Subject: Six-axis robot arm for 700 kg, on a pedestal

We build handling cells for foundries and heavy machine shops. Our customers still lift engine blocks and axle castings by crane, which is slow and puts people under the load. We want our own large six-axis industrial robot arm on a pedestal, and expect to build 400 a year.

It must handle 700 kg, gripper included, with the load's centre up to 100 mm in front of the tool flange and 150 mm off its axis. We need 2.5 m of reach from the swing axis to the wrist centre, stations anywhere on a full circle, and a loaded swing of at least 70° a second. Repeatability should be ±0.5 mm. Plan for two million handling cycles, in dust and coolant splash.

Conveyors pass close by, so the arm's base must stand at least 650 mm above the floor. The foot may take 1.3 m square. Folded, the whole thing must pass a 3.3 m high door on a 5 t fork truck with tines of 120 by 50 mm, which spread to 1 m between centres.

Our grippers have the ISO 9409-1-200-6-M12 pattern. They need 6 bar air, 24 V, five inputs and five outputs, all available on the forearm. The control cabinet exists; its power plug is a size 24 B and its signal plug a size 10 B. The arm must keep its position count while unplugged. ISO 10218-1 applies, so the main axes need mechanical stops that hold at full load and speed.

Works cost should stay under €70,000 without the cabinet. We have our own machining, welding and paint shops, and regular suppliers of castings, forgings, pressings, plastics, gears, springs, electronics and drives.

## Design

**What 700 kg asks of each joint**

The load weighs 6.87 kN. Its centre lies 300 + 100 mm from the bend axis and 150 mm off the flange axis, so 427 mm away. That gives 2.9 kN m at bend and roll, and 6.87 × 0.15 = 1.0 kN m at the flange. With the forearm level, the elbow sees 6.87 × (1.285 + 0.427) = 11.8 kN m from the load alone.

The lengths are 410 mm from swing axis to shoulder, 1,120 to the elbow, then 1,285 along a forearm axis that lies 250 above it. With the arm 85° forward and the forearm 15° down, the wrist centre is 2.83 m out.

**Keeping weight off the arm**

| Choice | Alternative | Why it loses |
|---|---|---|
| Elbow driven from the shoulder by crank and link | Motor and reducer at the elbow | At the asked 2.5 m the shoulder would hold 6.87 × 2.52 = 17.3 kN m for the load alone, and carry a 282 kg drive |
| Two spring balancers | None | Load, wrist and upper arm, about 1,340 kg, put 14.7 kN m on the shoulder; its drive is rated 13.3 |
| Springs | Gas cylinder | Its pressure must be watched and topped up |
| Wrist motors behind the elbow | Motors at the wrist | 66 kg at 1.285 m adds 0.8 kN m to an elbow with 0.5 to spare |
| Cables up through the swing axis | Cables outside | They would have to wrap a full circle |
| Cast links | Welded boxes | Each needs jigs, long welds and stress relief; 400 a year pays for patterns |

The link is parallel to the lower arm, so the forearm's moment goes to the crank and not to the arm. Weights on the crank's tail help to balance the forearm.

Each balancer nests three springs. With the arm level they push 18.8 × 396 + 9.3 × 456 + 6.7 × 386 = 14.3 kN, at a lever of 325 mm. Two cans relieve the shoulder of 9.3 kN m.

**Six drives**

| Axis | Needs, kN m | Motor and ratio give, rated / peak | Reducer |
|---|---|---|---|
| Swing | 9.3 to reach 80°/s in 2 s | 57 N m × 225 × 0.86 = 11 / 25 | 11 |
| Shoulder | 11.3 held (estimate) | 57 × 261 × 0.9 = 13.4, taken as 13.3 / 30 | 13.4 |
| Elbow | 12.8 held (estimate) | 13.3 / 30 | 13.4 |
| Roll | 2.9 plus the hand | 24 × 180 × 0.8 = 3.5, held to the reducer's 3.4 / 8 | 3.4 |
| Bend | 2.9 plus the hand | 3.4 / 8 | 3.4 |
| Turn | 1.0 | 1.7 / 4.2 | 1.8 |

The swing figure comes from 13 kJ at 1.4 rad/s, or 13,300 kg m². All reducers are bought cycloidal units, for low backlash and because their own main bearings carry the joint. Every motor has a spring brake.

At full reach crank and arm stand 160° apart, and the link's lever shrinks to 560 × sin 20° = 192 mm. Load and wrist then pull it with (11.8 + 3.0) / 0.192 = 77 kN. Pairs of taper roller bearings carry its ends and the elbow. A 200 mm roller bearing between crank and arm closes the force.

**A full circle, and a stop for it**

The swing motor stands beside the axis and drives a centre gear, 32:144, so the middle stays open. A fixed dog and post would always lose their own width. Here the turret's dog pushes a pawl along a bar from either side, which allows ±181°. In an overrun the pawl folds a steel crush tube: 150 kN × 95 mm = 14 kJ, against the 13 kJ of the loaded swing. The tube is then renewed.

Shoulder and elbow meet urethane blocks of 4.5 kJ each; they bring 3.9 and 3.2 kJ.

**Three tubes to the wrist**

Concentric tubes of 60, 48 and 29 mm run through the forearm. The outer feeds the roll reducer; the others reach bend and turn through nested mitre gears. Splines let the wrist come off as a unit.

**Pieces at 400 a year**

| Pieces | Material | Process, and what it asks |
|---|---|---|
| Base, turret, arm, crank, link, elbow, forearm, wrist | Ductile iron | Sand cast and milled; draft, rounded edges, machining stock |
| Counterweights | Cast iron, S235 plates | A block in one piece would be too thick to cast soundly |
| Pedestal | S235 | Cut plate and square tube, welded; riser blocks milled afterwards |
| Covers, swing stop, balancer cans | S355 | Cut or turned; stop and cans welded |
| Pins, journal, hubs, drive tubes | 42CrMo4 | Turned, bearing seats ground; tubes drawn and splined |
| Centre gear, tube wheels, idler; swing, bend and turn pinions | 42CrMo4 | Hobbed, induction-hardened, which moves them little |
| Roll pinion, mitre gears, the hand's small gears | 16MnCr5 | Case-hardened; teeth cut 0.12 mm thin, so no flank grinding |
| Balancer springs | Spring steel | Hot coiled, shot-peened |
| Cable bushes | Acetal | Turned |

The cost aim decides three of these: sand castings, unground tooth flanks and a pedestal of stock sections.

**Cables, air and the position count**

The harness rises through an 80 mm bush and is clamped on both sides of each joint that it crosses. Air has its own hose to a rotary union on the swing axis, so it doesn't twist. Outlets for air and tool signals sit behind the elbow. Four cells in the rear panel keep the encoders counting when the cabinet is unplugged.

**Building and servicing it**

1. Join turret, swing reducer and base, and set them on the pedestal.
2. Lower arm and crank together between the cheeks; push the shoulder reducers in from outside.
3. Pin on the upper arm and link; add the counterweights.
4. Build and shim the wrist on the bench; screw it to the forearm.
5. Slide in the drive tubes; fit cover and motors.
6. Lay the harness, hang the balancers, fit the connector panel, and bolt on the fork pockets.

Grease nipples serve the joints. Jack screws hold the springs while a balancer is changed.

**Check against the brief**

The changes asked for below to stops, transport, weight and the arm's working stroke aren't in the model yet; those to the stops hold up its release.

| Target | Verdict |
|---|---|
| 700 kg at the given offset | Not shown yet: the elbow's estimated 12.8 of 13.3 kN m leaves 4%, and at roll and bend the hand comes on top of 2.9 of 3.4. Both must be worked out from the modelled masses; if short, the elbow needs heavier counterweights, the wrist larger drives; reducer ratings to be confirmed |
| Reach 2.5 m | Met, 2.83 m |
| Full circle | Met, ±180° |
| Swing 70°/s | Met, 80°/s at 3,000 of 4,000 rpm |
| ±0.5 mm | To be tested |
| Two million cycles | To be tested; springs would fall short if every stroke went to the rear limit, 64° back, so the controller, now set to 64°, must end working strokes at 54°, where the springs are pressed no further than with the arm level |
| Dust and splash | Sealed joints; to be tested |
| Base 650 mm up | Met, 735 mm |
| Foot 1.3 m square | Met, 1.13 m |
| Door 3.3 m | Robot met: 2.92 m folded leaves 0.38 m for lifting. Mast not shown: the buyer must tell us its height with the tines at 1.3 m |
| 5 t truck, its tines | Tines met: openings 134 × 64 mm, 900 mm apart. Truck missed so far: 4.2 t by estimate, and the foot alone keeps the robot's axis 565 mm away from it, so its rating at that load centre decides. The counterweights reach 748 mm back and the wrist motors, higher up, 1,076 mm, so the true centre must be worked out before any lift; if the truck is rated for less there, the pedestal must travel separately, and if the robot alone is still too heavy there, a larger truck must carry it; we'd ask the buyer to accept either |
| Flange, plugs, air, signals | Met in size: six M12 on 200 mm, 24 B and 10 B, 10 bar fittings for 6 bar, 24 V, five inputs, five outputs. The plugs' contact layout must be compared with the cabinet's |
| Count kept unplugged | Met: cells of about 7 Ah give 2 mA for 3,500 h |
| Stops to ISO 10218-1 | Missed so far: sized only for motors without power; to be changed, then tested |
| €70,000 | Not costed; suppliers' prices must settle it before release; served by the three choices above and by bought reducers |

Trade-offs, and what stays open:

- The estimated mass is 0.5 t over our own budget of 3.7 t; the heaviest castings and plates must be thinned where their loads allow.
- The ratings of the shoulder, elbow, roll and bend reducers are scaled from their sizes, and their maker must confirm them.
- Lifting at full reach and full speed asks about 12.8 × 1.4 / 0.9 = 20 kW of a 9 kW motor, so only briefly.
- The thinnest drive tube runs to 2,000 rpm and should whirl near 2,500.
- The shoulder's cable loop bends close to its smallest radius; measure it over the full stroke, lengthen the loop if it's too tight, and inspect it first.
- The crush tube's folding force is calculated only. Its 14 kJ also assume that the motor's power is cut: at peak it would add 61 kN × 95 mm = 5.8 kJ. The urethane blocks are sized on the same assumption. The tubes must fold over 160 mm, as (150 − 61) kN × 160 mm = 14 kJ, which widens the stop and takes a longer dog, as the present one would slip off the pawl at 159 mm; under 142 kN even that falls short of the 13 kJ, so a press must measure the force before the length is fixed. On shoulder and elbow, limit switches must cut the power before the blocks are touched, which costs a few degrees; the signal plug has only one contact free for them, so the screens of the tool's cables must share one.

design.py (build123d, millimetres) builds the pieces and their assembly, and ends with product, the parts list, where each made piece names the folder of its shop programs. Its other words: bodies: what moves as one, the first standing still; joins: how the copies of a body hold; joints: a tree, each at 0 in the pose drawn; stops: copies that meet at the end of a range; loops: pins that close a linkage; couples: gears, screws, belts and cables; springs: their two ends; order: each copy with the way it comes from, and how far; show: about six seconds of the product at work; stands: false if it is held, hung or bolted down; mounted: what a wall, door or bench holds; yearly: how many are made in a year; spec: the ratings, loads, sizes and flows of such a product; drives: what moves each axis; tools: tool points with their payload; harnesses: wires and cables with their ends, holds and runs, cut to length. Part 1 of 5:

FILE: design.py
"""Six-axis parallel-link robot for 700 kg, folded for transport on its pedestal. It faces -x."""
import functools
import math
from bisect import bisect
from collections import defaultdict, namedtuple
from itertools import accumulate

from build123d import *


X, Y, Z, ORIGIN = Vector(1, 0, 0), Vector(0, 1, 0), Vector(0, 0, 1), Vector(0, 0, 0)
SIDES = (-1, 1)  # left (near), right (far)
UP, FLIP = (Align.CENTER, Align.CENTER, Align.MIN), Rot(180, 0, 0)


def on(origin, way, across=None):
    """The plane at origin that faces way."""
    return Plane(origin, x_dir=across or (Y if abs(way.X) > 0.5 else X), z_dir=way)


def polar(radius, angle):
    return radius * math.cos(math.radians(angle)), radius * math.sin(math.radians(angle))


def circle_of(count, pitch_d, start=0):
    return [polar(pitch_d / 2, start + 360 * k / count) for k in range(count)]


def corners(dx, dy):
    return [(-dx, -dy), (dx, -dy), (dx, dy), (-dx, dy)]


def stepped(start, steps, edge=0.5, bore=False):
    """The (diameter, z) outline of steps (diameter, up to z), with a lead-in on every outer corner."""
    way, points = -1 if bore else 1, []
    for k, (d, end) in enumerate(steps):
        before, after = (not 0 <= n < len(steps) or way * (d - steps[n][0]) > 3 * edge for n in (k - 1, k + 1))
        points += [(d - way * 2 * edge, start), (d, start + edge)] if before else [(d, start)]
        points += [(d, end - edge), (d - way * 2 * edge, end)] if after else [(d, end)]
        start = end
    return points


def seal_cone(points, d, z):
    """The outline with the 20 degree lead-in of DIN 3760, where a lip seal's track of that diameter ends at z."""
    k = next(k for k, point in enumerate(points) if point[0] == d and abs(point[1] - z) <= 1)
    way, less, points = 1 if points[k][1] > z else -1, 4 if d <= 70 else 5.5 if d <= 130 else 7, list(points)
    points[k], points[k - way] = (d, z + way * 1.4 * less), (d - less, z)
    return points


# Machined features. "at" is the finished face, looking at the tool.
Seat = namedtuple("Seat", "name at d depth inner cored", defaults=(0, 0, True))  # a round face, or an H7 bore with a floor down to inner
Pad = namedtuple("Pad", "name at width height")
Holes = namedtuple("Holes", "name at spots size depth kind sink fine", defaults=("tap", 0, 0))  # tap, clear, ream or drill; sink: counterbore; fine: a fine thread's pitch
Gland = namedtuple("Gland", "name at bore cord")  # an O-ring's groove in a face
Groove = namedtuple("Groove", "d root start end")  # round a shaft, or in a bore if its root is the larger
Turned = namedtuple("Turned", "outside bore", defaults=((),))
Key = namedtuple("Key", "width height length depth")
Spline = namedtuple("Spline", "module count neck")  # neck: the length that the hob needs to run out
Ring = namedtuple("Ring", "bore outside width")
Circlip = namedtuple("Circlip", "d thick groove slot lug back hole gap grams")

# ---- Shop standards
STOCK, DRAFT, LEAD_IN, BACKLASH, SPLINE_PLAY = 3, 1.5, 0.8, 0.06, 0.06  # the last two: how much thinner each tooth is cut
QUENCH_BACKLASH = 0.12  # pinions and mitre gears move as they are hardened, and each tooth gets this much room in place of ground flanks
SLIDE, PRESS, DRIVE_FIT = 0.03, 0.03, 0.09  # play of a pilot; interference of a piece that is also shut in, and of one that the fit alone holds
PUSH, RING_FIT = 0.01, 0.012  # play of a push fit (j6 in H7); interference of an outer ring that turns with its gear (N6)
Teeth = namedtuple("Teeth", "module count start end pressure thinned", defaults=(20, BACKLASH))
PITCH = {3: 0.5, 4: 0.7, 6: 1, 8: 1.25, 10: 1.5, 12: 1.75, 16: 2, 20: 2.5, 24: 3}  # ISO 261
CLEARANCE = {3: 3.4, 4: 4.5, 6: 6.6, 8: 9, 10: 11, 12: 13.5, 16: 17.5, 20: 22, 24: 25}  # ISO 273
COUNTERBORE = {6: 11, 8: 15, 10: 18, 12: 20, 16: 26, 20: 33}  # DIN 974
KEY_ROOM = 0.3
SPLINE_25, SPLINE_29, SPLINE_48, SPLINE_60 = Spline(0.8, 29, 9), Spline(1, 27, 11), Spline(1, 46, 11), Spline(1, 58, 11)  # 25 degree involute, centred on the flanks
QUILL_CLIP = Circlip(50, 2, 47, 2.15, 6.9, 5.1, 2.5, 6.6, 10)  # DIN 471
IDLER_CLIP = Circlip(55, 2, 58, 2.15, 6.8, 5, 2.5, 12, 8)  # DIN 472
SQUEEZED = {2: 1.5, 2.5: 2, 3: 2.5, 4: 3}  # an O-ring's cord, and the room that it gets


def tight(d):
    """A shaft under a bearing: ISO 286 m5."""
    return d + (0.013 if d <= 30 else 0.016 if d <= 60 else 0.02)


def snug(d):
    """A shaft under a ball bearing whose outer ring is pressed too: ISO 286 j6. The two fits take 0.018 of its clearance, which is bought as 0.023 at least."""
    return d + 0.011


def tips(teeth):
    return round(teeth.module * (teeth.count + 2), 2)


def spline_bore(spline):
    return round(tips(spline) - 3 * spline.module, 2)


def splined(spline, end, length, play=0):
    """The teeth that run so far from a shaft's end, and the neck behind them. Without play they are pressed into their hub."""
    inner = end + length
    return [Teeth(spline.module, spline.count, *sorted((end, inner)), 25, play),
            Groove(tips(spline), round(tips(spline) - 4.6 * spline.module, 1), *sorted((inner, inner + math.copysign(spline.neck, length))))]


def one_hole(name, at, size, depth, kind="tap", fine=0):
    return Holes(name, at, [(0, 0)], size, depth, kind, 0, fine)


def grease_port(at, length):
    return [one_hole("grease way", at, 8.5, length, "drill"), one_hole("grease port", at, 10, 10)]


def zero_mark(point, way):
    """One of the two holes beside each joint that the mastering gauge's pins line up."""
    return one_hole("zero mark", on(point, way), 6, 5, "drill")


# ---- Skeleton
SHOULDER_OUT, SHOULDER_UP = 410, 940
ARM, LEVER, FOREARM_UP, FOREARM, HAND = 1120, 560, 250, 1285, 300
LEAN = 48  # of the lower arm, backward
SWING_LIMIT, LEAN_LIMITS, CRANK_LIMITS, BEND_LIMIT = 180, (-90, 64), (-130, 30), 122

# ---- Bought units
Motor = namedtuple("Motor", "square body length pilot circle screw shaft shaft_l key washer ring socket kg name")  # washer: under the screw in the shaft's end; ring: its O-ring's bore, and the level of the face that this seals on
Socket = namedtuple("Socket", "size out apart")
MOTOR_FLANGE, MOTOR_CAP, MOTOR_SPIGOT, MOTOR_SHOULDER, MOTOR_DRAW, DRAW_GAP = 18, 46, 3.5, -3, 12, 2
MAIN_MOTOR = Motor(174, 172, 350, 114.3, 200, 12, 35, 79, Key(10, 8, 50, 5), Ring(13.5, 44, 4), (120, 0), Socket(40, 30, 22), 42,
                   "AC servo motor 9 kW, 400 V, 57 N m to 1500 rpm, 130 N m peak, 4000 rpm at most, with shaft seal, 90 N m spring brake and absolute encoder")
WRIST_MOTOR = Motor(150, 146, 310, 110, 165, 10, 32, 58, Key(10, 8, 45, 5), Ring(13, 37, 3), (98, -MOTOR_SPIGOT), Socket(23, 22, 18), 22,
                    "AC servo motor 4.5 kW, 400 V, 24 N m to 1800 rpm, 60 N m peak, 3000 rpm at most, with shaft seal, 35 N m spring brake and absolute encoder")
Reducer = namedtuple("Reducer", "flange flange_t body length pilot screw spots sink carrier out_screw out_spots dowel through input spline stub cord rings port ratio kg name seat", defaults=(0,))  # rings: bores of the carrier's O-rings; port: the angle of a grease port in the case; seat: how far the spur gears stand out beyond the flange
SWING_MOTOR_ANGLE = 70  # from the rear toward the far side, clear of the crank
BOLT_GROUPS = (60, 180, 300)  # the carrier's pillars, between its crankshafts
SWING = Reducer(590, 28, 520, 155, 480, 16, circle_of(12, 555, 15), 0, 430, 20, circle_of(12, 370, 15), (185, 0), False, 134, None, 24, 4, (200,), 20, 50, 175, "hollow cycloidal reducer 50:1, 11 kN m")
SHOULDER = Reducer(560, 50, 500, 190, 470, 12, circle_of(32, 530, 5.625), 0, 350, 16, [polar(145, a + 11 * (k - 2.5)) for a in BOLT_GROUPS for k in range(6)], (145, 0), True,
                   72, SPLINE_60, 15, 2.5, (230, 325), None, 261, 240, "cycloidal reducer 261:1, 13.4 kN m rated, 33.5 kN m at start and stop", 25)  # it lies inside the cheek
ROLL = Reducer(298, 22, 260, 130, 240, 10, circle_of(16, 280, 11.25), 0, 210, 16, [polar(85, a + b) for a in BOLT_GROUPS for b in (-19, 0, 19)], (85, 0), True,
               70, SPLINE_60, 44, 2.5, (194,), 20, 54, 44, "hollow cycloidal reducer 54:1, 3.4 kN m")
BEND = Reducer(296, 76, 295, 98, 262, 8, circle_of(24, 279)[1:], 0, 180, 16, [polar(68, side * (45 + 28 * k) - 90) for side in SIDES for k in range(5)], (0, 68), False,
               76, SPLINE_60, -6, 2.5, (164,), None, 77, 42, "hollow cycloidal reducer 77:1, 3.4 kN m")
TURN = Reducer(295, 50, 245, 75, 240, 10, [polar(135, 40 + 28 * k) for k in range(11)], 14, 200, 12, circle_of(9, 160, 20), (80, 0), False, 40, SPLINE_29, 6, 3, (), None, 55, 28, "cycloidal reducer 55:1, 1.8 kN m")
SWING_BORE, ROLL_MOUTH, OUT_DOWEL = 104, 24, 12  # the swing reducer's hollow; the plain length of the roll reducer's input bore
# A pilot or a round dowel locates; the dowel beside it only clocks, so its head is a diamond that gives room along the line between them
Diamond = namedtuple("Diamond", "d length sunk head")  # sunk: how deep it is pressed in
CARRIER_DIAMOND, ELBOW_DIAMOND, FOOT_DIAMOND = Diamond(OUT_DOWEL, 24, 15, 11.9), Diamond(10, 30, 15, 9.95), Diamond(16, 40, 20, 15.9)
DIAMOND_LAND, DIAMOND_FLANK, DIAMOND_FIT = 2.5, 30, 0.02  # the flanks' angle; the shank's interference (p6), which keeps it from turning
SPIGOT, CARRIER_PROUD, PILOT_DEPTH, ECCENTRIC = 5, 7, 5, 1.5
Taper = namedtuple("Taper", "bore outside width cone cup corner roller rollers angle lean apex reach grams")  # from the data sheets
ELBOW_BEARING = Taper(80, 140, 28.25, 26, 22, 2.5, 14.1, 21, 15.996, 14.195, -202.961, 224.28, (528, 1072))  # 30216
LINK_BEARING = Taper(60, 110, 23.75, 22, 19, 2, 11.8, 19, 14.931, 13.126, -170.172, 187.151, (290, 590))  # 30212
QUILL_BEARING = Taper(50, 80, 20, 20, 15.5, 1, 7.1, 26, 16, 14.44, -116.8, 130.3, (125, 255))  # 32010
CROSS_BEARING = Taper(25, 47, 15, 15, 11.5, 1, 5.2, 19, 15.996, 13.995, -65.17, 74.429, (37, 75))  # 32005
CRANK_BEARING, EYE_BEARING, PINION_BEARING = Ring(200, 250, 24), Ring(35, 72, 28), Ring(20, 52, 15)  # NCF1840, BS2-2207, 6304
ROLL_BEARING, BEND_BEARING, TURN_BEARING = Ring(70, 100, 16), Ring(60, 85, 13), Ring(40, 62, 12)  # 61914, 61912, 61908
STEM_BEARING, DROP_BEARING, IDLER_BEARING = Ring(30, 55, 13), Ring(25, 52, 15), Ring(35, 55, 15)  # 6006, 6205, 3907
STEM_NEEDLES, PINION_NEEDLES = Ring(30, 37, 20), Ring(45, 52, 20)  # HK3020, HK4520
SWING_SEAL, CRANK_SEAL, ELBOW_SEAL, LINK_SEAL, ROLL_SEAL = Ring(100, 130, 12), Ring(220, 250, 15), Ring(100, 140, 12), Ring(70, 110, 8), Ring(70, 90, 10)  # DIN 3760
MITRE_SHIM, STEM_SHIM, PIN_SHIM, CAP_SHIM, QUILL_SHIM, SLEEVE_SHIM, ELBOW_SHIM = (Ring(*sizes, 1) for sizes in ((25, 35), (30, 42), (40, 50), (42, 52), (50, 62), (60, 75), (110, 140)))  # DIN 988, picked to fit
MITRE_WASHER, END_CAP_D, END_CAP_T, NEEDLE = Ring(9, 28, 3), 52, 7, 2.5
Buffer = namedtuple("Buffer", "d high stud")
LINKAGE_BUFFER, OVERTRAVEL = Buffer(50, 20, 10), 1  # each stop stands so many degrees beyond the controller's limit
BlockBuffer = namedtuple("BlockBuffer", "long wide high plate screw spots")
AXIS_BUFFER = BlockBuffer(100, 75, 80, 8, 10, [(-28, 0), (28, 0)])  # squeezed by 36 mm it takes 4.5 kJ and pushes with 330 kN; the loaded shoulder brings 3.9 kJ at full speed, the elbow 3.2
Clamp = namedtuple("Clamp", "bore high screws trumpet", defaults=(0,))  # trumpet: the angle through which one mouth flares
TRUNK_CLAMP, JACKET_CLAMP, ARM_CLAMP, LEAD_CLAMP, CLAMP_W, CLAMP_WALL = Clamp(30, 45, 54), Clamp(38, 30, 54), Clamp(27, 22, 42), Clamp(18, 22, 34), 30, 8
LOOP_CLAMP, TRUMPET_THROAT, TRUMPET_R, TRUMPET_WALL = ARM_CLAMP._replace(trumpet=25), 30, 180, 3  # the shoulder's loop leaves it over a curve, whichever way its slack pushes it
AIR_THREAD, TOOL_THREAD, FINE, UNION_BACK = 20, 16, 1.5, 29  # of the air unions and the tool socket
ROTARY_OUTLET = on((28, 0, 20), X)  # of the rotary union

# ---- Pedestal
FLOOR_PLATE, FLOOR_T, TABLE, TABLE_T, TABLE_HOLE = 1130, 40, 940, 25, 200
COLUMN, COLUMN_WALL, COLUMN_H, COLUMN_PITCH = 80, 8, 500, 385
FOOT_PITCH, FOOT_PAD, FOOT_PAD_T, RISER, RISER_H = 250, 250, 40, 170, 130
ANCHORS, ANCHOR_L = corners(520, 440) + corners(360, 520), 90
TABLE_TOP = FLOOR_T + COLUMN_H + TABLE_T
BASE_Z = TABLE_TOP + FOOT_PAD_T + RISER_H
RISER_HOLES = Holes("base bolts", on((0, 0, RISER_H), Z), [(-45, 55), (45, 55)], 24, 46)
RISER_DOWEL = Holes("dowel", RISER_HOLES.at, [(0, 55)], FOOT_DIAMOND.d, FOOT_DIAMOND.sunk, "ream")

# ---- Base
BASE_FRONT, BASE_REAR, BASE_W, BASE_H, BASE_WALL, BASE_ROOF = -275, 375, 544, 132, 20, 102
FOOT, FOOT_T, CARRIER_Z = 180, 28, 135
PANEL_W, PANEL_H, PANEL_T, PANEL_Z = 450, 114, 6, 63
WINDOW_W, WINDOW_H, WINDOW_R = 428, 74, 24  # behind the panel; the roof's load passes round its corners and reverses with each swing
PANEL_FACE = on((BASE_REAR, 0, PANEL_Z), X)
PANEL_HOLES = Holes("panel screws", PANEL_FACE, corners(215, 48) + [(0, -48), (0, 48)], 6, 12)
FOOT_SPOTS = [(x + dx, y + math.copysign(dy, y)) for x, y in corners(FOOT_PITCH, FOOT_PITCH) for dx, dy in RISER_HOLES.spots]
FOOT_HOLES = Holes("foot bolts", on((0, 0, FOOT_T), Z), FOOT_SPOTS, 24, FOOT_T, "clear")
FOOT_DOWELS = Holes("dowels", on(ORIGIN, -Z), [(side * FOOT_PITCH, side * (FOOT_PITCH + RISER_DOWEL.spots[0][1])) for side in SIDES], RISER_DOWEL.size, FOOT_T + 2, "ream")
SWING_CLOCK = Vector(*polar(1, SWING_MOTOR_ANGLE))
CARRIER_HOLES = Holes("carrier screws", on((0, 0, BASE_ROOF), -Z, SWING_CLOCK), SWING.out_spots, 20, CARRIER_Z - BASE_ROOF, "clear", 2)
STOP_HOLES = Holes("stop screws", on((320, 0, CARRIER_Z), Z), corners(20, 75) + corners(20, 165), 16, 24)
BASE_CLAMP, EARTH_FACE = on((30, -208, BASE_ROOF), -Z), on((245, -105, BASE_ROOF + 2), -Z)
TUBE_D, TUBE_BORE = 100, 88
BUSH_HOLES = Holes("bush screws", on((0, 0, BASE_ROOF), -Z), circle_of(4, 124, 45), 6, 14)
STOP_T, STOP_PAD_W, STOP_POST_X, STOP_POST = 25, 446, 490, (28, 115)
# The turret's dog pushes the pawl along a bar, from either side, so the stop allows more than a whole turn. In an overrun the pawl folds up a crush tube, which is then renewed:
# 150 kN over 95 mm take 14 kJ, and the loaded swing brings 13 at full speed and reach. The motor's peak, 61 kN at the dog, leaves the tube whole
DOG_W, PAWL_T, PAWL_TRAVEL, PAWL_AXIS, STOP_BAR_D, STOP_CHEEK_T = 60, 56, 65, on((402, 0, 63), -Y), 50, 40
CRUSH_D, CRUSH_WALL, CRUSH_L, CRUSH_SEAT, BAR_WASHER = 70, 3.5, 130, 8, Ring(17, 65, 8)
CHEEK_FACE, STOP_FLOOR = PAWL_T / 2 + PAWL_TRAVEL + CRUSH_L, STOP_T - PAWL_AXIS.origin.Z
STOP_END = CHEEK_FACE + STOP_CHEEK_T
STOP_OUTLINE = [(x, side * y, r) for side in SIDES for x, y, r in ((280, STOP_END + 12, 10), (470, STOP_END + 12, 20), (560, 30, 10))[::-side]]
STOP_WINDOW, STOP_WINDOWS = (60, CRUSH_L - 15), [(PAWL_AXIS.origin.X, side * (CHEEK_FACE - (CRUSH_L + 5) / 2)) for side in SIDES]  # room for the tubes' folds
STOP_CUTS = [STOP_HOLES._replace(at=STOP_HOLES.at.offset(STOP_T - CARRIER_Z), depth=STOP_T + 6, kind="clear"), one_hole("post", on((STOP_POST_X, 0, STOP_T), Z), 16, STOP_T + 2)]
PAWL = [(-42, STOP_FLOOR + 1, 4), (42, STOP_FLOOR + 1, 4), (42, 82, 10), (-30, 82, 10), (-30, 40), (-42, 28)]
PAWL_BORE = Seat("bore", on((0, 0, PAWL_T), Z), STOP_BAR_D, PAWL_T + 0.5, 0, False)
STOP_CHEEK = [(-46, STOP_FLOOR), (46, STOP_FLOOR), (46, 38, 25), (-46, 38, 25)]
STOP_CHEEK_CUTS = [Seat("tube seat", on(ORIGIN, -Z), CRUSH_D - CRUSH_WALL + 0.5, CRUSH_SEAT, 0, False), Seat("bar hole", on((0, 0, CRUSH_SEAT), -Z), STOP_BAR_D, STOP_CHEEK_T - CRUSH_SEAT + 0.5, 0, False)]
CRUSH_TUBE = Turned(stepped(-CRUSH_L, [(CRUSH_D, 0), (STOP_CHEEK_CUTS[0].d + DRIVE_FIT, CRUSH_SEAT)]), stepped(-CRUSH_L, [(CRUSH_D - 2 * CRUSH_WALL, CRUSH_SEAT)], bore=True))
CRUSH_GROOVE = Groove(CRUSH_D, CRUSH_D - 2, 14 - CRUSH_L, 20 - CRUSH_L)  # the first fold starts here
STOP_BAR = Turned(stepped(-STOP_END, [(STOP_BAR_D - 0.2, STOP_END)], 2))
STOP_BAR_HOLES = [one_hole("end screw", on((0, 0, side * STOP_END), Z * side), 16, 32) for side in SIDES]
Fitting = namedtuple("Fitting", "spot width height screws flange back")
POWER_SOCKET, SIGNAL_SOCKET = Fitting((-147, 0), 112, 36, corners(65, 16), 5, 14), Fitting((27, 16), 66, 36, corners(41.5, 16), 5, 14)  # bulkhead housings of sizes 24 B and 10 B
BATTERY = Fitting((146, 0), 116, 60, corners(64, 24), 7, 32)
BOARD_Y, BOARD_W, BOARD_H, BOARD_T, BOARD_SCREWS, STANDOFF = -48, 60, 56, 1.6, corners(25, 23), 12
AIR_INLET = one_hole("air inlet", on((27, -23, PANEL_T), Z), AIR_THREAD, PANEL_T + 4, fine=FINE)
PANEL_FITTINGS = [POWER_SOCKET, SIGNAL_SOCKET, BATTERY]
PANEL_DRILLED = [*[Holes("fitting screws", on((*fitting.spot, PANEL_T), Z), fitting.screws, 4, PANEL_T) for fitting in PANEL_FITTINGS],
                 Holes("board screws", on((BOARD_Y, 0, PANEL_T), Z), BOARD_SCREWS, 3, PANEL_T + 2, "clear"), Holes("panel screws", on((0, 0, PANEL_T), Z), PANEL_HOLES.spots, 6, PANEL_T + 2, "clear"), AIR_INLET]
CELL_D, CELL_L, CELL_SPOTS = 26.2, 50, [(28 * k - 42, 0) for k in range(4)]  # IEC R14


def clamp_holes(at, clamp):
    return Holes("cable clamp", at, [(0, side * clamp.screws / 2) for side in SIDES], 6, 14)


def carrier_dowel(at, unit, depth=CARRIER_DIAMOND.sunk):
    """The hole that clocks a link on a reducer; at looks toward the carrier."""
    return Holes("carrier dowel", at, [(unit.dowel[0], -unit.dowel[1])], OUT_DOWEL, depth, "ream")


BASE_CUTS = [
    Pad("underside", on((20, 0, 0), -Z), 760, 720), CARRIER_HOLES, FOOT_DOWELS, BUSH_HOLES, clamp_holes(BASE_CLAMP, TRUNK_CLAMP), Seat("earth face", EARTH_FACE, 48), Holes("earth screw", EARTH_FACE, [(0, 0)], 6, 12),
    Seat("carrier rim", on((0, 0, CARRIER_Z + PILOT_DEPTH), Z), 480, 0, SWING.carrier - 2 * STOCK),
    Seat("carrier pilot", on((0, 0, CARRIER_Z + PILOT_DEPTH), Z), SWING.carrier, PILOT_DEPTH, TUBE_D - 2 * STOCK), carrier_dowel(on((0, 0, CARRIER_Z), Z, SWING_CLOCK), SWING),
    Seat("cable tube seat", on((0, 0, CARRIER_Z), Z), TUBE_D, 35, TUBE_D), Pad("stop pad", STOP_HOLES.at, 110, STOP_PAD_W + 20), STOP_HOLES,
    *[Seat("washer face", on((x, y, FOOT_T), Z), 48) for x, y in FOOT_SPOTS], FOOT_HOLES,
    Pad("panel face", PANEL_FACE, PANEL_W + 30, PANEL_H + 36), PANEL_HOLES]
BASE_MARK = zero_mark((0, BASE_W / 2 - 3, BASE_ROOF + 10), Y)  # on the far wall, under the turret's

# ---- Turret: z = 0 on the swing reducer's case
TURRET_Z = BASE_Z + CARRIER_Z + SWING.length
PIVOT = Vector(-SHOULDER_OUT, 0, BASE_Z + SHOULDER_UP - TURRET_Z)
DECK, GEAR_ROOF, SWING_MOTOR_Z = 88, 64, 180
CHEEK_IN, CHEEK_OUT, CHEEK_R, CHEEK_SEAT, HUB_FACE = 192, 350, 335, 270, 160
CHEEK_RECESS, HUB_RECESS, HUB_ROOM = SHOULDER.flange / 2 + 4, SHOULDER.body / 2 + 6, HUB_FACE - 44  # radii round the reducer's flange and its case; the y at which the hubs' hollows end
TURRET_DISC = [(0, -50), (365, -50, -2), (365, -37, -2), (335, -26, -4), (335, 70, 28), (250, DECK), (0, DECK)]
TURRET_CHAMBER = [(0, -55), (306, -55), (306, -STOCK), (231, -STOCK), (231, 38), (302, 38), (302, 52), (250, GEAR_ROOF), (53, GEAR_ROOF), (53, 120), (0, 120)]
SWING_BOSS = [(0, 30), (68, 30), (76, 105, 30), (118, 148, 10), (118, SWING_MOTOR_Z + STOCK), (0, SWING_MOTOR_Z + STOCK)]
CHEEK = [(PIVOT.X, PIVOT.Z, CHEEK_R), (-335, 130, 50), (-150, 60, 50), (-72, 60, 50)]
CHEEK_KNEE, CHEEK_TUCK = 215, 28  # below this height the cheeks lean in toward the disc, by this angle
CHEEK_POCKET = [(-472, 311, 16), (-323, 142, 16), (-255, 108, 16), (-80, 108, 16), (-106, 485, 14), (-410, 650, -325)]
CHEEK_CORNERS = [(-544, 354, 12), (-420, 215, 12), (-88, 350, 12), (-104, 540, 12), (-410, 650, -310)]
BREAST = [(-452, 285, 24), (-368, 112, 22), (-270, 62, 22), (-225, 62, 22), (-275, 160, -70)]
SWING_DOG = [(-412, -42, 8), (-322, -42, 8), (-322, 56, 8), (-412, -20, 8)]
CHEEK_WINDOW = [(-388, 172, 24), (-350, 124, 24)]
REAR_RIB = [(-70, 66, 20), (215, 66, 20), (215, 330, -205), (-100, 660, 20), (-130, 480, 20)]
EAR_RADIUS, EAR_ANGLE, EAR_R, EAR_FACE, EAR_BORE = 325, 18, 56, 366, 50  # from the shoulder's axis; ahead of upright
EAR = PIVOT + Vector(-polar(EAR_RADIUS, EAR_ANGLE)[1], 0, polar(EAR_RADIUS, EAR_ANGLE)[0])
EAR_TOP = EAR.Z + 46.5  # the turret stands on these flats while its underside is milled
LEAD_HOLE, LEAD_HOLE_D = (-190, 345), 72
POCKET_L, POCKET_W, POCKET_H, POCKET_WALL, POCKET_AT = 850, 150, 80, 8, (-115, 238)
LUG_W, LUG_H, LUG_T, LUG_X, LUG_Z, LUG_SPOTS = 90, 110, 25, (-430, -95), 280, [(-25, 32), (25, 32)]
SWING_PINION_TEETH, CENTRE_TEETH = Teeth(3, 32, -158, -124, thinned=QUENCH_BACKLASH), Teeth(3, 144, 0, 29)
PINION_FLOOR, PIN_PLAY = 18, 0.02  # a pin in this floor carries the pinion's free end; the bearing slides on to it (g6) over a long cone
PINION_PIN = Turned([*stepped(2 - PINION_FLOOR, [(PINION_BEARING.bore + PRESS, 0), (26, 2.5), (PINION_BEARING.bore - PIN_PLAY, 20)])[:-1], (PINION_BEARING.bore - 5, 28)])
SWING_MOTOR = on(SWING_CLOCK * (3 * (SWING_PINION_TEETH.count + CENTRE_TEETH.count) / 2) + Z * SWING_MOTOR_Z, Z)
TURRET_CLAMP, HUB_CLAMP, SWING_LEAD_CLAMP = on((-150, 0, 185), Z), on((-350, 45, 330), X.rotate(Axis.Y, -15), Z.rotate(Axis.Y, -15)), on((130, 105, DECK), Z)
UNION_REACH, UNION_PLATE_T, UNION_CLOCK = 80, 6, 120  # a plate on a post holds the air's rotary union on the swing's axis
UNION_POST = Holes("union plate", on((UNION_REACH, 0, 165), Z), [(0, -14), (0, 14)], 6, 14)
UNION_PLATE = [(12, -14, 9), (12, 14, 9), (-UNION_REACH, 0, 17)]
UNION_PLATE_HOLES = [UNION_POST._replace(at=on((0, 0, UNION_PLATE_T), Z), depth=UNION_PLATE_T + 2, kind="clear"), one_hole("rotary union", on((-UNION_REACH, 0, UNION_PLATE_T), Z), AIR_THREAD, UNION_PLATE_T + 4, fine=FINE)]
# A beam between the cheeks, one with the breast below it, carries the buffers that the lugs of lower arm and crank meet. Angles run about the shoulder, from the rear upward
STOP_RADIUS, STOP_ANGLES, STOP_LANES, LUG_REACH, LUG_SIDE = 298, (-114, -74), (-130, 130), 333, 175  # the buffers' faces, front and rear; the y of crank and arm; the lugs' reach and outer side


def about_shoulder(radius, angle, ahead=0):
    """(x, z) of a point that lies so far ahead of the ray at that angle."""
    return tuple(Vector(radius, ahead).rotate(Axis.Z, angle))[:2]


def stop_seat(side, y):
    angle = STOP_ANGLES[side > 0]
    (x, z), (dx, dz) = about_shoulder(STOP_RADIUS, angle, -side * AXIS_BUFFER.high), about_shoulder(0, angle, side)
    return on(PIVOT + (x, y, z), Vector(dx, 0, dz), Y)


def stop_lug(side, turned_by, root, heel):
    """The outline of the lug that meets that side's buffer, once its link has turned so far backward."""
    angle = STOP_ANGLES[side > 0] + turned_by + side * OVERTRAVEL
    return [(*about_shoulder(radius, angle, side * ahead), 12) for radius, ahead in ((root, 12), (LUG_REACH - 12, 12), (LUG_REACH - 16, 46), (root - 20, heel))][::side]


STOP_SEATS = [stop_seat(side, y) for y in STOP_LANES for side in SIDES]
STOP_BEAM = [*[(PIVOT.X + x, PIVOT.Z + z, 4) for side in SIDES for out in (-side, side) for x, z in [about_shoulder(STOP_RADIUS + 2 + out * 44, STOP_ANGLES[side > 0], -side * AXIS_BUFFER.high)]],
             (-408, 262, 30), (-380, 190), (-420, 190)]


def motor_gland(at, motor):
    return Gland("motor O-ring", at.offset(motor.ring[1]), motor.ring[0], 3)


def motor_seat(at, motor, inner, cored=True):
    return [Seat("motor pilot", at, motor.pilot, MOTOR_SPIGOT + 0.5, inner, cored), motor_gland(at, motor),
            Holes("motor screws", at, circle_of(4, motor.circle, 45), motor.screw, 1.6 * motor.screw)]


def case_pilot(at, unit, inner):
    return Seat("case pilot", at, unit.pilot, SPIGOT + SQUEEZED[unit.cord], inner)


def cheek_holes(side):
    return Holes("reducer screws", on(PIVOT + Y * side * CHEEK_SEAT, Y * side), SHOULDER.spots, SHOULDER.screw, 24)


def lug_face(side, x):
    return on((x, side * CHEEK_OUT, LUG_Z), Y * side, X * -side)


TURRET_HOLES = Holes("case screws", on(ORIGIN, -Z, SWING_CLOCK), SWING.spots, 16, 26)
TURRET_CUTS = [
    Seat("case face", TURRET_HOLES.at, 596, 0, 460), case_pilot(TURRET_HOLES.at, SWING, 460), TURRET_HOLES,
    Seat("seal seat", on((0, 0, GEAR_ROOF), -Z), SWING_SEAL.outside, SWING_SEAL.width + 1, 104),
    *[cut for side in SIDES for cut in (
        Seat("flange seat", cheek_holes(side).at, SHOULDER.flange + 4, 0, SHOULDER.body - 2 * STOCK), Seat("reducer bore", cheek_holes(side).at, SHOULDER.body, 44, SHOULDER.body), cheek_holes(side),
        Seat("ear face", on(EAR + Y * side * EAR_FACE, Y * side), 96, 0, 40), Seat("ear bore", on(EAR + Y * side * EAR_FACE, Y * side), EAR_BORE, 56, 40),
        *[Pad("lug pad", lug_face(side, x), LUG_W + 20, LUG_H + 20) for x in LUG_X], *[Holes("lug screws", lug_face(side, x), LUG_SPOTS, 16, 24) for x in LUG_X])],
    Seat("motor face", SWING_MOTOR, 238, 0, 106), *motor_seat(SWING_MOTOR, MAIN_MOTOR, 106),
    one_hole("pinion pin", SWING_MOTOR.offset(PINION_FLOOR - SWING_MOTOR_Z), PINION_BEARING.bore, PINION_FLOOR, "ream")]
SWING_VENT = on((*polar(200, -35), DECK), Z)  # grease goes in at the reducer's foot and comes out here
TURRET_DRILLED = [clamp_holes(TURRET_CLAMP, JACKET_CLAMP), clamp_holes(HUB_CLAMP, LOOP_CLAMP), clamp_holes(SWING_LEAD_CLAMP, LEAD_CLAMP), UNION_POST,
                  *[Holes("buffer screws", at, AXIS_BUFFER.spots, AXIS_BUFFER.screw, 20) for at in STOP_SEATS], one_hole("grease port", SWING_VENT, 10, DECK - GEAR_ROOF),
                  zero_mark((0, 335, 10), Y), zero_mark(PIVOT + (0, CHEEK_IN + 14, CHEEK_R), Z), zero_mark(PIVOT + (CHEEK_R - 0.5, -CHEEK_IN - 60, 0), X)]
TUBE_ENDS = (-30, SWING.length + DECK + 4)
CABLE_TUBE = Turned(seal_cone(stepped(TUBE_ENDS[0], [(TUBE_D + DRIVE_FIT, 0), (110, 4), (TUBE_D, TUBE_ENDS[1])], 1), TUBE_D, TUBE_ENDS[1]), stepped(TUBE_ENDS[0], [(TUBE_BORE, TUBE_ENDS[1])], 1, True))
BUSH_BORE, BUSH_L, BUSH_FLANGE = 80, 45, 12  # a bush in each mouth keeps the wires off the steel
CABLE_BUSH = Turned(stepped(-BUSH_L, [(TUBE_BORE + DRIVE_FIT, 0), (98, 6)], 1), stepped(-BUSH_L, [(BUSH_BORE, 6)], 4, True))  # it rests on its collar
LOWER_BUSH = Turned(stepped(-20, [(TUBE_BORE - 0.3, 0), (142, BUSH_FLANGE)], 1), [*stepped(-20, [(BUSH_BORE, 0)], 3, True)[:2], (BUSH_BORE, 0), (BUSH_BORE + 8, 8), (BUSH_BORE + 24, BUSH_FLANGE)])  # screwed under the base's roof
LOWER_BUSH_HOLES = Holes("bush screws", on((0, 0, BUSH_FLANGE), Z), BUSH_HOLES.spots, BUSH_HOLES.size, BUSH_FLANGE, "clear", 7)
CENTRE_BORE, CENTRE_HOLES = 120, Holes("input screws", on((0, 0, CENTRE_TEETH.end), Z), circle_of(6, 148), 8, CENTRE_TEETH.end, "clear", 9)
CENTRE_WINDOW, CENTRE_WINDOWS = 90, circle_of(6, 285, 30)
CENTRE_CUTS = [Seat("bore", CENTRE_HOLES.at, CENTRE_BORE, CENTRE_TEETH.end + 0.5, CENTRE_BORE), CENTRE_HOLES]

# ---- Shoulder motor plate: z = 0 on the reducer's case
PLATE_R, PLATE_RIM, PLATE_TOP, PLATE_DOME = SHOULDER.flange / 2, 27, 57, 46
PLATE_ROOF = SHOULDER.seat + 4  # the dome covers the reducer's spur gears
PLATE_SECTION = [(55, PLATE_ROOF), (178, PLATE_ROOF, 10), (186, 9, 6), (224, 9, 3), (225, -STOCK), (PLATE_R, -STOCK), (PLATE_R - 1, PLATE_RIM, 2), (208, PLATE_RIM, 6), (200, PLATE_DOME, 10), (126, PLATE_DOME, 5), (122, PLATE_TOP + STOCK), (54, PLATE_TOP + STOCK)]
PLATE_HOLES = Holes("reducer screws", on((0, 0, PLATE_RIM), Z), SHOULDER.spots, SHOULDER.screw, PLATE_RIM, "clear", 7)
PLATE_GREASE = Holes("grease ports", on((0, 0, PLATE_DOME), Z), circle_of(2, 320, 110), 10, PLATE_DOME - PLATE_ROOF)
PLATE_CUTS = [Seat("motor face", on((0, 0, PLATE_TOP), Z), 252, 0, 106), *motor_seat(on((0, 0, PLATE_TOP), Z), MAIN_MOTOR, 106), PLATE_HOLES, PLATE_GREASE,
              Seat("case face", on(ORIGIN, -Z), SHOULDER.flange + 6, 0, 446), case_pilot(on(ORIGIN, -Z), SHOULDER, 444)]
HUB_END, HUB_TEETH_L = -MAIN_MOTOR.shaft_l - DRAW_GAP, 73
MOTOR_HUB = Turned(stepped(HUB_END, [(tips(SPLINE_60), HUB_END + HUB_TEETH_L), (48, MOTOR_SHOULDER)], 1), stepped(HUB_END, [(MAIN_MOTOR.shaft, MOTOR_SHOULDER)], bore=True))  # on the motor it slides into the reducer
MOTOR_HUB_TEETH = splined(SPLINE_60, HUB_END, HUB_TEETH_L, SPLINE_PLAY)[0]

# ---- Lower arm: from the shoulder along z; x is its back. Rows: along, front, back, left, right
ARM_PARTING, ARM_HUB_R, ARM_HUB_LEFT, ARM_EAR_R, FORK_IN, FORK_OUT = 60, 255, -42, 112, 120, 205
ARM_WAIST_R = 215  # the hub is so small where the link passes it at full reach
ARM_ROWS = [(0, -212, 212, -32, 170), (150, -214, 210, -35, 172), (300, -190, 182, -46, 174), (430, -150, 130, -128, 174), (560, -125, 102, -172, 174), (800, -108, 96, -174, 174), (960, -104, 100, -190, 190), (ARM, -100, 100, -196, 196)]
ARM_ROOM = [(60, -176, 176, -4, 108), (160, -185, 180, -13, HUB_ROOM), (200, -188, 182, -17, 134), (260, -176, 168, -23, 141), (320, -164, 154, -30, 156), (440, -129, 108, -110, 156), (540, -110, 84, -148, 156), (700, -96, 24, -146, 156), (890, -86, -50, -130, 156)]
ARM_FORK_POCKET = [(48, 760, 12), (52, 990, 12), (-42, 990, 12)]
ARM_THROAT = [(110, 530), (150, 530), (210, 1270), (-150, 1270), (-150, 985), (-65, 985)]  # the elbow lever folds into it at full reach
ARM_WINDOWS = [(-10, 490, 170, 84, 1), (-42, 750, 90, 50, 1), (-42, 750, 90, 50, -1)]  # x, z, length, width, side
CABLE_SLOT, EAR_CLAMP_UP = (25, 85, 30), 20  # from y, to y, up to z; degrees
SIDE_CLAMP = on((25, 186, 690), Y, Z.rotate(Axis.Y, 25))
EAR_CLAMP = on(Vector(0, SIDE_CLAMP.origin.Y, ARM) + 155 * X.rotate(Axis.Y, -EAR_CLAMP_UP), Y, Z.rotate(Axis.Y, -EAR_CLAMP_UP))  # from here the harness rolls round the ear in a U
THROAT_WAY = (Vector(ARM_THROAT[-1][0], 0, ARM_THROAT[-1][1]) - Vector(ARM_THROAT[0][0], 0, ARM_THROAT[0][1])).normalized()
ARM_BUFFERS = [on(Vector(ARM_THROAT[0][0], y, ARM_THROAT[0][1]) + THROAT_WAY * 250, Y.cross(THROAT_WAY), Y) for y in (-70, 70)]
FOLD_BUFFER = on((151, -98, 368), X.rotate(Axis.Z, -DRAFT).rotate(Axis.Y, 34), Z.rotate(Axis.Y, 34))  # it meets the crank's upper edge when they are under 40 degrees apart
ARM_BOSS = on((132, ARM_PARTING, 455), X, Z)
ARM_LUGS = [stop_lug(side, lean, ARM_WAIST_R - 20, 116) for side, lean in zip(SIDES, LEAN_LIMITS)]
CRANK_BEARING_Y, ELBOW_SEAL_Y = -19, FORK_IN + 8
CRANK_SEAT_Y = CRANK_BEARING_Y + CRANK_BEARING.width
CRANK_GREASE = on((0, CRANK_BEARING_Y - 4, 2.3 - ARM_WAIST_R), -Z)
ELBOW_GREASE = [on((0, side * (ELBOW_SEAL_Y + ELBOW_SEAL.width + 6), ARM + ARM_EAR_R + rise), Z) for side, rise in zip(SIDES, (-1.2, 1.3))]  # on the drafted ears
ARM_HOLES = Holes("carrier screws", on((0, HUB_FACE - PILOT_DEPTH, 0), Y), SHOULDER.out_spots, 16, 28)
TRUNNION_SPOTS = circle_of(8, 164, 22.5)
ARM_CUTS = [
    Seat("carrier rim", on((0, HUB_FACE, 0), Y), 400, 0, SHOULDER.carrier - 2 * STOCK), Seat("carrier pilot", on((0, HUB_FACE, 0), Y), SHOULDER.carrier, PILOT_DEPTH, 196), ARM_HOLES, carrier_dowel(ARM_HOLES.at, SHOULDER),
    *[cut for at in (SIDE_CLAMP, EAR_CLAMP) for cut in (Seat("clamp pad", at, 80), clamp_holes(at, ARM_CLAMP))],
    Seat("bearing rim", on((0, ARM_HUB_LEFT, 0), -Y), 300, 0, 240), Seat("crank bearing seat", on((0, ARM_HUB_LEFT, 0), -Y), CRANK_BEARING.outside, CRANK_SEAT_Y - ARM_HUB_LEFT, 230),
    *[cut for at in (on((0, side * FORK_OUT, ARM), Y * side) for side in SIDES) for cut in (
        Seat("trunnion face", at, 226, 0, 130), Seat("elbow bearing bore", at, ELBOW_BEARING.outside, FORK_OUT - ELBOW_SEAL_Y, 120), Holes("trunnion screws", at, TRUNNION_SPOTS, 10, 22))]]
ARM_DRILLED = [*[one_hole("buffer", at, LINKAGE_BUFFER.stud, 16) for at in (*ARM_BUFFERS, FOLD_BUFFER)], one_hole("equipment screw", ARM_BOSS, 12, 16), zero_mark((0, 174, 360), Y),
               *grease_port(CRANK_GREASE, 90), *[hole for at in ELBOW_GREASE for hole in grease_port(at, 46)]]

# ---- Crank and counterweights: from the shoulder along x. Outlines: (x, z, radius), negative where hollow
GAP, CLEVIS, TAIL, WEIGHT_T, WEIGHT_PLATE_T, JOURNAL_PILOT, HUB_WALL = 52, 140, 100, 55, 25, 8, 30
CRANK_NEAR = [(0, 0, 185), (LEVER, -5, 138), (722, -62, 22), (640, 122, 22), (340, 490, -400)]

CRANK_FAR = [(345, -115, 25), (LEVER, -5, 138), (722, -62, 22), (640, 122, 22), (470, 85, 25)]
CRANK_BRIDGE = [(348, -114, 20), (470, -116, 20)]
CRANK_POCKETS = [[(184, -128, 14), (285, -118, 14), (348, -116, -28), (480, -118, -28), (LEVER, -5, 104), (684, -48, 12), (626, 94, 12), (440, 70, 12), (372, 88, -36), (228, 52, 16)],
                 [(392, -72, 14), (480, -118, -28), (LEVER, -5, 104), (684, -48, 12), (626, 94, 12), (488, 62, 16)]]
WEIGHT = [(792, -42, 24), (1132, 134, 26), (1104, 226, 26), (985, 232, 26), (820, 184, 24), (792, 40, 24)]
CRANK_TAIL = [(600, -100, 25), *WEIGHT[:5], (600, 100, 25)]
CRANK_LUGS, CRANK_LUG_Y = [stop_lug(side, tilt, 180, 104) for side, tilt in zip(SIDES, CRANK_LIMITS)], -72
WEIGHT_SPOTS, WEIGHT_TAPS = [(825, 30), (850, 150), (960, 105), (1055, 185)], [(825, -8), (880, 8), (955, 140)]
PIN_SHOULDER, PIN_HEAD, PIN_HEAD_T, PIN_SPOTS = 70, 115, 12, circle_of(4, 93, 45)


def weight_cuts(side):
    return [Pad("back", on((962, 0, 95), Y * -side), 424, 360), Holes("weight screws", on((0, side * WEIGHT_T, 0), Y * side), [(x, -side * z) for x, z in WEIGHT_SPOTS], 16, WEIGHT_T, "clear", 17)]


def weight_eye(side):
    (x0, z0, radius), (x1, z1, _) = WEIGHT[4], WEIGHT[3]
    way = Vector(z0 - z1, 0, x1 - x0).normalized()
    return one_hole("eye bolt", on(Vector((x0 + x1) / 2, side * 22, (z0 + z1) / 2) + way * (radius + 0.8), way, Y), 12, 24)


def weight_drilled(side):
    return [weight_eye(side), Holes("equipment screws", weight_cuts(side)[1].at, [(x, -side * z) for x, z in WEIGHT_TAPS], 12, 18)]


def clevis_cuts():
    faces = [on((LEVER, side * CLEVIS, 0), Y * side) for side in SIDES]
    return [*[cut for at in faces for cut in (Seat("pin face", at, 150, 0, 60), Seat("pin bore", at, PIN_SHOULDER, CLEVIS - GAP + 1, PIN_SHOULDER))], Holes("pin screws", faces[0], PIN_SPOTS, 8, 20)]


CRANK_HOLES = Holes("carrier screws", on((0, PILOT_DEPTH - HUB_FACE, 0), -Y), SHOULDER.out_spots, 16, 28)
JOURNAL_HOLES = Holes("journal screws", on((0, -GAP - HUB_WALL, 0), -Y), circle_of(12, 164), 16, HUB_WALL, "clear", 1)
CRANK_MARK = zero_mark((360, STOCK - CLEVIS, 0), -Y)
CRANK_CUTS = [
    Seat("carrier rim", on((0, -HUB_FACE, 0), -Y), 400, 0, SHOULDER.carrier - 2 * STOCK), Seat("carrier pilot", on((0, -HUB_FACE, 0), -Y), SHOULDER.carrier, PILOT_DEPTH, 196), CRANK_HOLES, carrier_dowel(CRANK_HOLES.at, SHOULDER),
    Seat("journal face", on((0, -GAP, 0), Y), 264, 0, 210), Seat("journal pilot", on((0, -GAP, 0), Y), CRANK_SEAL.bore + SLIDE, JOURNAL_PILOT, 116), JOURNAL_HOLES, *clevis_cuts(),
    *[cut for side in SIDES for cut in (Pad("weight face", on((960, side * TAIL, 90), Y * side), 416, 380),
                                        Holes("weight screws", on((0, side * TAIL, 0), Y * side), weight_cuts(side)[1].spots, 16, 32))]]
JOURNAL_FOOT = -GAP - JOURNAL_PILOT
JOURNAL = Turned(seal_cone(stepped(JOURNAL_FOOT, [(CRANK_SEAL.bore, CRANK_BEARING_Y), (CRANK_BEARING.bore - PUSH, CRANK_SEAT_Y)], 1), CRANK_SEAL.bore, CRANK_BEARING_Y),
                 stepped(JOURNAL_FOOT, [(120, CRANK_SEAT_Y - 15)], 1, True)[:-1])
JOURNAL_THREADS = Holes("journal screws", on((0, 0, JOURNAL_FOOT), -Z), JOURNAL_HOLES.spots, 16, 28)

# ---- Link: from its foot along z
LINK_HALF, LINK_RIB, LINK_WEB = 45, 9, 12
LINK = [(0, 0, 84), (120, 500, 55), (92, 770, 55), (0, ARM, 80), (-342, 620, -400)]
LINK_POCKETS = [[(2, 135, 16), (76, 125, 16), (130, 430, 16), (78, 430, 16)], [(90, 515, 14), (140, 512, 14), (135, 565, 14), (93, 565, 14)],
                [(95, 630, 14), (128, 630, 14), (117, 735, 14), (80, 735, 14)], [(58, 810, 14), (102, 810, 14), (64, 1000, 14), (5, 990, 14)]]
LINK_CUTS = [cut for side in SIDES for at in (on((0, side * LINK_HALF, z), Y * side) for z in (0, ARM)) for cut in (
    Seat("eye face", at, 150, 0, 100), Seat("bearing seat", at, LINK_BEARING.outside, LINK_HALF - LINK_RIB, 96))]
LINK_GREASE = [on((0, 0, z + way * radius), Z * way) for way, (_, z, radius) in zip(SIDES, (LINK[0], LINK[3]))]  # between the two bearings of each eye
LINK_DRILLED = [hole for at in LINK_GREASE for hole in grease_port(at, 38)]
CONE_BACK, PIN_END, SLEEVE_SCREW = LINK_RIB + LINK_BEARING.width, 70, 112
LINK_PIN = Turned(stepped(-CLEVIS - PIN_HEAD_T, [(PIN_HEAD, -CLEVIS), (PIN_SHOULDER - SLIDE, -CONE_BACK), (tight(LINK_BEARING.bore), CONE_BACK - 1), (50 - SLIDE, PIN_END)], 1))
PIN_SLEEVE = Turned(stepped(CONE_BACK, [(PIN_SHOULDER - SLIDE, CLEVIS + 0.5), (PIN_HEAD, CLEVIS + PIN_HEAD_T)], 1), stepped(CONE_BACK, [(50, PIN_END + PIN_SHIM.width), (17.5, SLEEVE_SCREW), (26, CLEVIS + PIN_HEAD_T)], 0.5, True))
LINK_PIN_CUTS = [Holes("head screws", on((0, 0, -CLEVIS - PIN_HEAD_T), -Z), PIN_SPOTS, 8, PIN_HEAD_T, "clear", 7), Holes("draw screw", on((0, 0, PIN_END), Z), [(0, 0)], 16, 32)]

# ---- Elbow housing: from the elbow, x to the rear
LUG_HALF, LEVER_HALF, ELBOW_CONE = 113, 110, 150
NOSE_X, GEAR_WALL_X, GEAR_RIM_X, GEAR_COVER_T = 70, 238, 320, 24
ROLL_AXIS = on((0, 0, FOREARM_UP), X, -Y)
LEVER_OUTLINE = [(0, 0, 85), (LEVER, 0, 80), (330, 122, -40), (255, 150, 30), (115, 150, 30), (65, 102, -17)]
LEVER_POCKET = [(354, 50, 12), (370, -18, 12), (448, 46, 12)]
LEVER_BUFFERS = [on((422, side * 78, -79.8), -Z) for side in SIDES]  # they meet the lower arm's throat
LEVER_ROOM = [(82, -57, 20), (325, -57, 20), (395, 57, 12), (262, 57, 20), (262, 118, 16), (182, 118, 14), (182, 187), (108, 187), (108, 75, 20), (82, 55, 20)]
LEVER_SLOT = [(330, -120), (700, -120), (700, 100), (465, 100)]
ELBOW_BARREL = [(0, NOSE_X - STOCK), (162, NOSE_X - STOCK), (162, 112, 10), (138, 135, 20), (134, 270), (0, 270)]
ROLL_WHEEL_TEETH, BEND_WHEEL_TEETH, TURN_WHEEL_TEETH = Teeth(2.5, 80, 248, 268), Teeth(2.5, 56, 274, 294), Teeth(2.5, 48, 298, 318)
WRIST_MOTOR_X = GEAR_RIM_X + GEAR_COVER_T
Stage = namedtuple("Stage", "wheel pinion angle")
STAGES = {name: Stage(wheel, Teeth(wheel.module, count, wheel.start - 1 - WRIST_MOTOR_X, wheel.end + 1 - WRIST_MOTOR_X, thinned=QUENCH_BACKLASH), angle)
          for name, wheel, count, angle in (("roll", ROLL_WHEEL_TEETH, 24, 270), ("bend", BEND_WHEEL_TEETH, 24, 15), ("turn", TURN_WHEEL_TEETH, 32, 165))}
MOTOR_SPOTS = {name: polar(s.wheel.module * (s.wheel.count + s.pinion.count) / 2, s.angle) for name, s in STAGES.items()}
GEAR_CASE = [(*MOTOR_SPOTS["roll"], 82), (*MOTOR_SPOTS["bend"], 82), (0, 0, 138), (*MOTOR_SPOTS["turn"], 82)]
GEAR_COVER = [(-55, -215, 28), (55, -215, 28), (152, -32, 28), (152, 80, 28), (0, 0, 138), (-152, 80, 28), (-152, -32, 28)]
GEAR_COVER_SPOTS = [(side * x, y) for side in SIDES for x, y in ((45, 114), (164, 26), (100, -75), (67, -130))]
GEAR_COVER_HOLES = Holes("cover screws", on((0, 0, GEAR_COVER_T), Z), GEAR_COVER_SPOTS, 10, GEAR_COVER_T, "clear", 10)
GEAR_GREASE = Holes("grease ports", GEAR_COVER_HOLES.at, [(0, 95), (0, -38)], 10, GEAR_COVER_T)
GEAR_DOWELS = Holes("dowels", GEAR_COVER_HOLES.at, [(0, -196), (0, 124)], 10, GEAR_COVER_T, "ream")
PINION_HOLE, END_SEAT = 92, Seat("end bearing seat", on(ORIGIN, -Z), TURN_BEARING.outside + PUSH, TURN_BEARING.width + QUILL_SHIM.width, 0, False)  # G7: the cover slides over the ring, which floats
GEAR_COVER_CUTS = [END_SEAT, GEAR_COVER_HOLES, GEAR_DOWELS, *[cut for spot in MOTOR_SPOTS.values() for cut in motor_seat(on((*spot, GEAR_COVER_T), Z), WRIST_MOTOR, PINION_HOLE - 2, False)]]
SERVICE_EAR = [(-156, -195, 22), (-60, -195, 22)]  # behind the motors it carries the tool's air outlet and socket
AIR_OUTLET, TOOL_OUTLET = (one_hole(name, on((x, SERVICE_EAR[0][1], GEAR_COVER_T), Z), size, GEAR_COVER_T + 4, fine=FINE) for name, x, size in (("air outlet", -156, AIR_THREAD), ("tool socket", -116, TOOL_THREAD)))
GEAR_COVER_DRILLED = [GEAR_GREASE, AIR_OUTLET, TOOL_OUTLET]
PINION_SEAT = Seat("pinion bearing seat", ROLL_AXIS.shift_origin(ROLL_AXIS.from_local_coords(MOTOR_SPOTS["roll"])).offset(GEAR_WALL_X + 4), PINION_NEEDLES.outside, PINION_NEEDLES.width + 4, 0, False)
ELBOW_BORES = (84, 82)  # the pin is stepped, so that each seat meets only its own bore
NOSE_FACE, NOSE_SPOTS, NOSE_DOWELS = on((NOSE_X, 0, FOREARM_UP), -X), circle_of(12, 280, 15), circle_of(2, 280)
ELBOW_CLAMP = on((160, 182, FOREARM_UP + 65), Y)
ELBOW_REST = on((278, -180, FOREARM_UP - MOTOR_SPOTS["bend"][1]), -Y)  # the housing lies on this pad while it is milled
ELBOW_CUTS = [
    Seat("clamp pad", ELBOW_CLAMP, 80), clamp_holes(ELBOW_CLAMP, ARM_CLAMP),
    *[cut for at, d in zip((on((0, side * LUG_HALF, 0), Y * side) for side in SIDES), ELBOW_BORES) for cut in (Seat("lug face", at, 134, 0, 70), Seat("elbow pin bore", at, d, 56, d))], *clevis_cuts(),
    Seat("forearm face", NOSE_FACE, 326, 0, 220), Holes("forearm screws", NOSE_FACE, NOSE_SPOTS, 16, 26), Holes("dowels", NOSE_FACE, NOSE_DOWELS, 10, 15, "ream"),
    Pad("cover face", on((GEAR_RIM_X, 0, FOREARM_UP + 40), X), 380, 366), Seat("roll bearing seat", ROLL_AXIS.offset(GEAR_WALL_X), ROLL_BEARING.outside, ROLL_BEARING.width, 76), PINION_SEAT,
    Seat("roll seal seat", ROLL_AXIS.offset(GEAR_WALL_X - ROLL_BEARING.width), ROLL_SEAL.outside, ROLL_SEAL.width + 1, 76),
    Holes("cover screws", ROLL_AXIS.offset(GEAR_RIM_X), GEAR_COVER_SPOTS, 10, 18), Holes("dowels", ROLL_AXIS.offset(GEAR_RIM_X), GEAR_DOWELS.spots, 10, 15, "ream")]
ELBOW_DRILLED = [Holes("equipment screws", on((0, -LEVER_HALF, 0), -Y), [(160, 90), (205, 90), (265, -25)], 12, 20), *[one_hole("buffer", at, LINKAGE_BUFFER.stud, 16) for at in LEVER_BUFFERS]]
ELBOW_CUP, TRUNNION_FLOOR = ELBOW_CONE + ELBOW_BEARING.width, FORK_OUT - 15
ELBOW_PIN = Turned(seal_cone(stepped(1 - TRUNNION_FLOOR, [(tight(ELBOW_BEARING.bore), -ELBOW_CONE), (ELBOW_SEAL.bore, -LUG_HALF), (ELBOW_BORES[0] + PRESS, 56 - LUG_HALF),
                                                          (ELBOW_BORES[1] + PRESS, LUG_HALF - 1), (tight(ELBOW_BEARING.bore), TRUNNION_FLOOR - 1)]), ELBOW_SEAL.bore, -ELBOW_CONE))
ELBOW_SPACER = Turned(seal_cone(stepped(LUG_HALF, [(ELBOW_SEAL.bore, ELBOW_CONE)], 1), ELBOW_SEAL.bore, ELBOW_CONE), stepped(LUG_HALF, [(ELBOW_BEARING.bore + 0.1, ELBOW_CONE)], 0.5, True))

# ---- Balancers: from the upper eye along -z
BALANCER_Y, EYE_T, EYE_R, EYE_CAP_T = 400, 45, 54, 8.5
EYE_SHOULDER = BALANCER_Y - EYE_BEARING.width / 2
STUD = [(45, EYE_SHOULDER), (tight(EYE_BEARING.bore), EYE_SHOULDER + EYE_BEARING.width - 0.5)]
STUD_HOLE = Holes("cap screw", on((0, 0, STUD[-1][1]), Z), [(0, 0)], 12, 28)
TRUNNION_T = 20
TRUNNION = Turned(stepped(ELBOW_CUP + ELBOW_SHIM.width, [(ELBOW_BEARING.outside - SLIDE, FORK_OUT), (186, FORK_OUT + TRUNNION_T)], 1) + [(104, FORK_OUT + TRUNNION_T), (92, FORK_OUT + TRUNNION_T + 6), (60, 370), (45, 370)] + stepped(370, STUD, 1)[2:],
                  stepped(ELBOW_CUP + ELBOW_SHIM.width, [(124, TRUNNION_FLOOR)], 0.5, True))
TRUNNION_HOLES = Holes("flange screws", on((0, 0, FORK_OUT + TRUNNION_T), Z), TRUNNION_SPOTS, 10, TRUNNION_T, "clear", 9)
EAR_PIN = Turned(stepped(EAR_FACE - 54, [(EAR_BORE + DRIVE_FIT, EAR_FACE), (70, EAR_FACE + 7), *STUD], 1))
EYE_CAP = Turned(stepped(EYE_BEARING.width / 2, [(44, EYE_T / 2 + 1), (76, EYE_T / 2 + EYE_CAP_T)]), stepped(EYE_BEARING.width / 2, [(13.5, 19), (20, EYE_T / 2 + EYE_CAP_T)], 0.5, True))
EYE_SEAT = Seat("bearing seat", on((0, -EYE_T / 2, 0), -Y), EYE_BEARING.outside, (EYE_T + EYE_BEARING.width) / 2, 0, False)  # its floor lies between bearing and cap
EYE_CUTS = [EYE_SEAT, Seat("cap way", EYE_SEAT.at.offset(-EYE_SEAT.depth), 62, EYE_T - EYE_SEAT.depth + 0.5, 0, False)]
CAN_D, CAN_WALL, CAN_TOP, CAN_END, CAN_FLANGE_D, CAN_LID = 260, 6, -72, -714, 284, 18
CAN_BORE = CAN_D - 2 * CAN_WALL
CAN_SPOTS = circle_of(8, 267, 22.5)
CAN_HEAD = Turned(stepped(CAN_TOP - CAN_LID - 4, [(CAN_BORE - 0.2, CAN_TOP - CAN_LID), (CAN_FLANGE_D, CAN_TOP)], 1))
CAN_HEAD_HOLES = Holes("head screws", on((0, 0, CAN_TOP), Z), CAN_SPOTS, 8, CAN_LID, "clear")
JACK_HOLES = Holes("jack screws", CAN_HEAD_HOLES.at, circle_of(2, 170), 12, CAN_LID + 4)  # screws here take the springs' force off the eyes while a can is fitted
CAN_FLANGE = Turned(stepped(CAN_TOP - 2 * CAN_LID, [(CAN_FLANGE_D, CAN_TOP - CAN_LID)], 1), stepped(CAN_TOP - 2 * CAN_LID, [(CAN_BORE, CAN_TOP - CAN_LID)], 0.5, True))
CAN_FLANGE_HOLES = Holes("head screws", on((0, 0, CAN_TOP - CAN_LID), Z), CAN_SPOTS, 8, CAN_LID)
CAN_FLOOR = CAN_END + CAN_LID
Spring = namedtuple("Spring", "wire outer coils free step hand")  # step: how far its two seats stand in. From upright to full reach the stress rises by 340 to 370 MPa
OUTER_SPRING, MIDDLE_SPRING, INNER_SPRING = NEST = Spring(20, 240, 8, 720, -5, "right"), Spring(15, 188, 10.5, 770, 0, "left"), Spring(12, 144, 13.5, 690, 5, "right")
SPRING_PILOTS = [(spring.outer - 2 * spring.wire - 2, spring.step + 5) for spring in NEST]  # each spring's end is centred on the next one's seat
CAN_TUBE, CAN_HUB, GUIDE_D = (CAN_FLOOR - 9, CAN_TOP - 2 * CAN_LID), CAN_FLOOR + SPRING_PILOTS[-1][1], 62
CAN_BOTTOM = Turned(stepped(CAN_END, [(CAN_D, CAN_TUBE[0]), (CAN_BORE - 0.5, CAN_FLOOR + OUTER_SPRING.step), *[(d, CAN_FLOOR + z) for d, z in SPRING_PILOTS]], 1), stepped(CAN_END, [(GUIDE_D, CAN_HUB)], 0.5, True))
CAN_VENTS = Holes("vents", on((0, 0, CAN_HUB), Z), circle_of(2, 100), 6, CAN_HUB - CAN_END + 2, "drill")
ROD_D, ROD_PLAY, ROD_EYE_L, SEAT_T, SEAT_CUP = 40, 0.08, 78, 14, 38  # the chrome takes 0.03 of the play
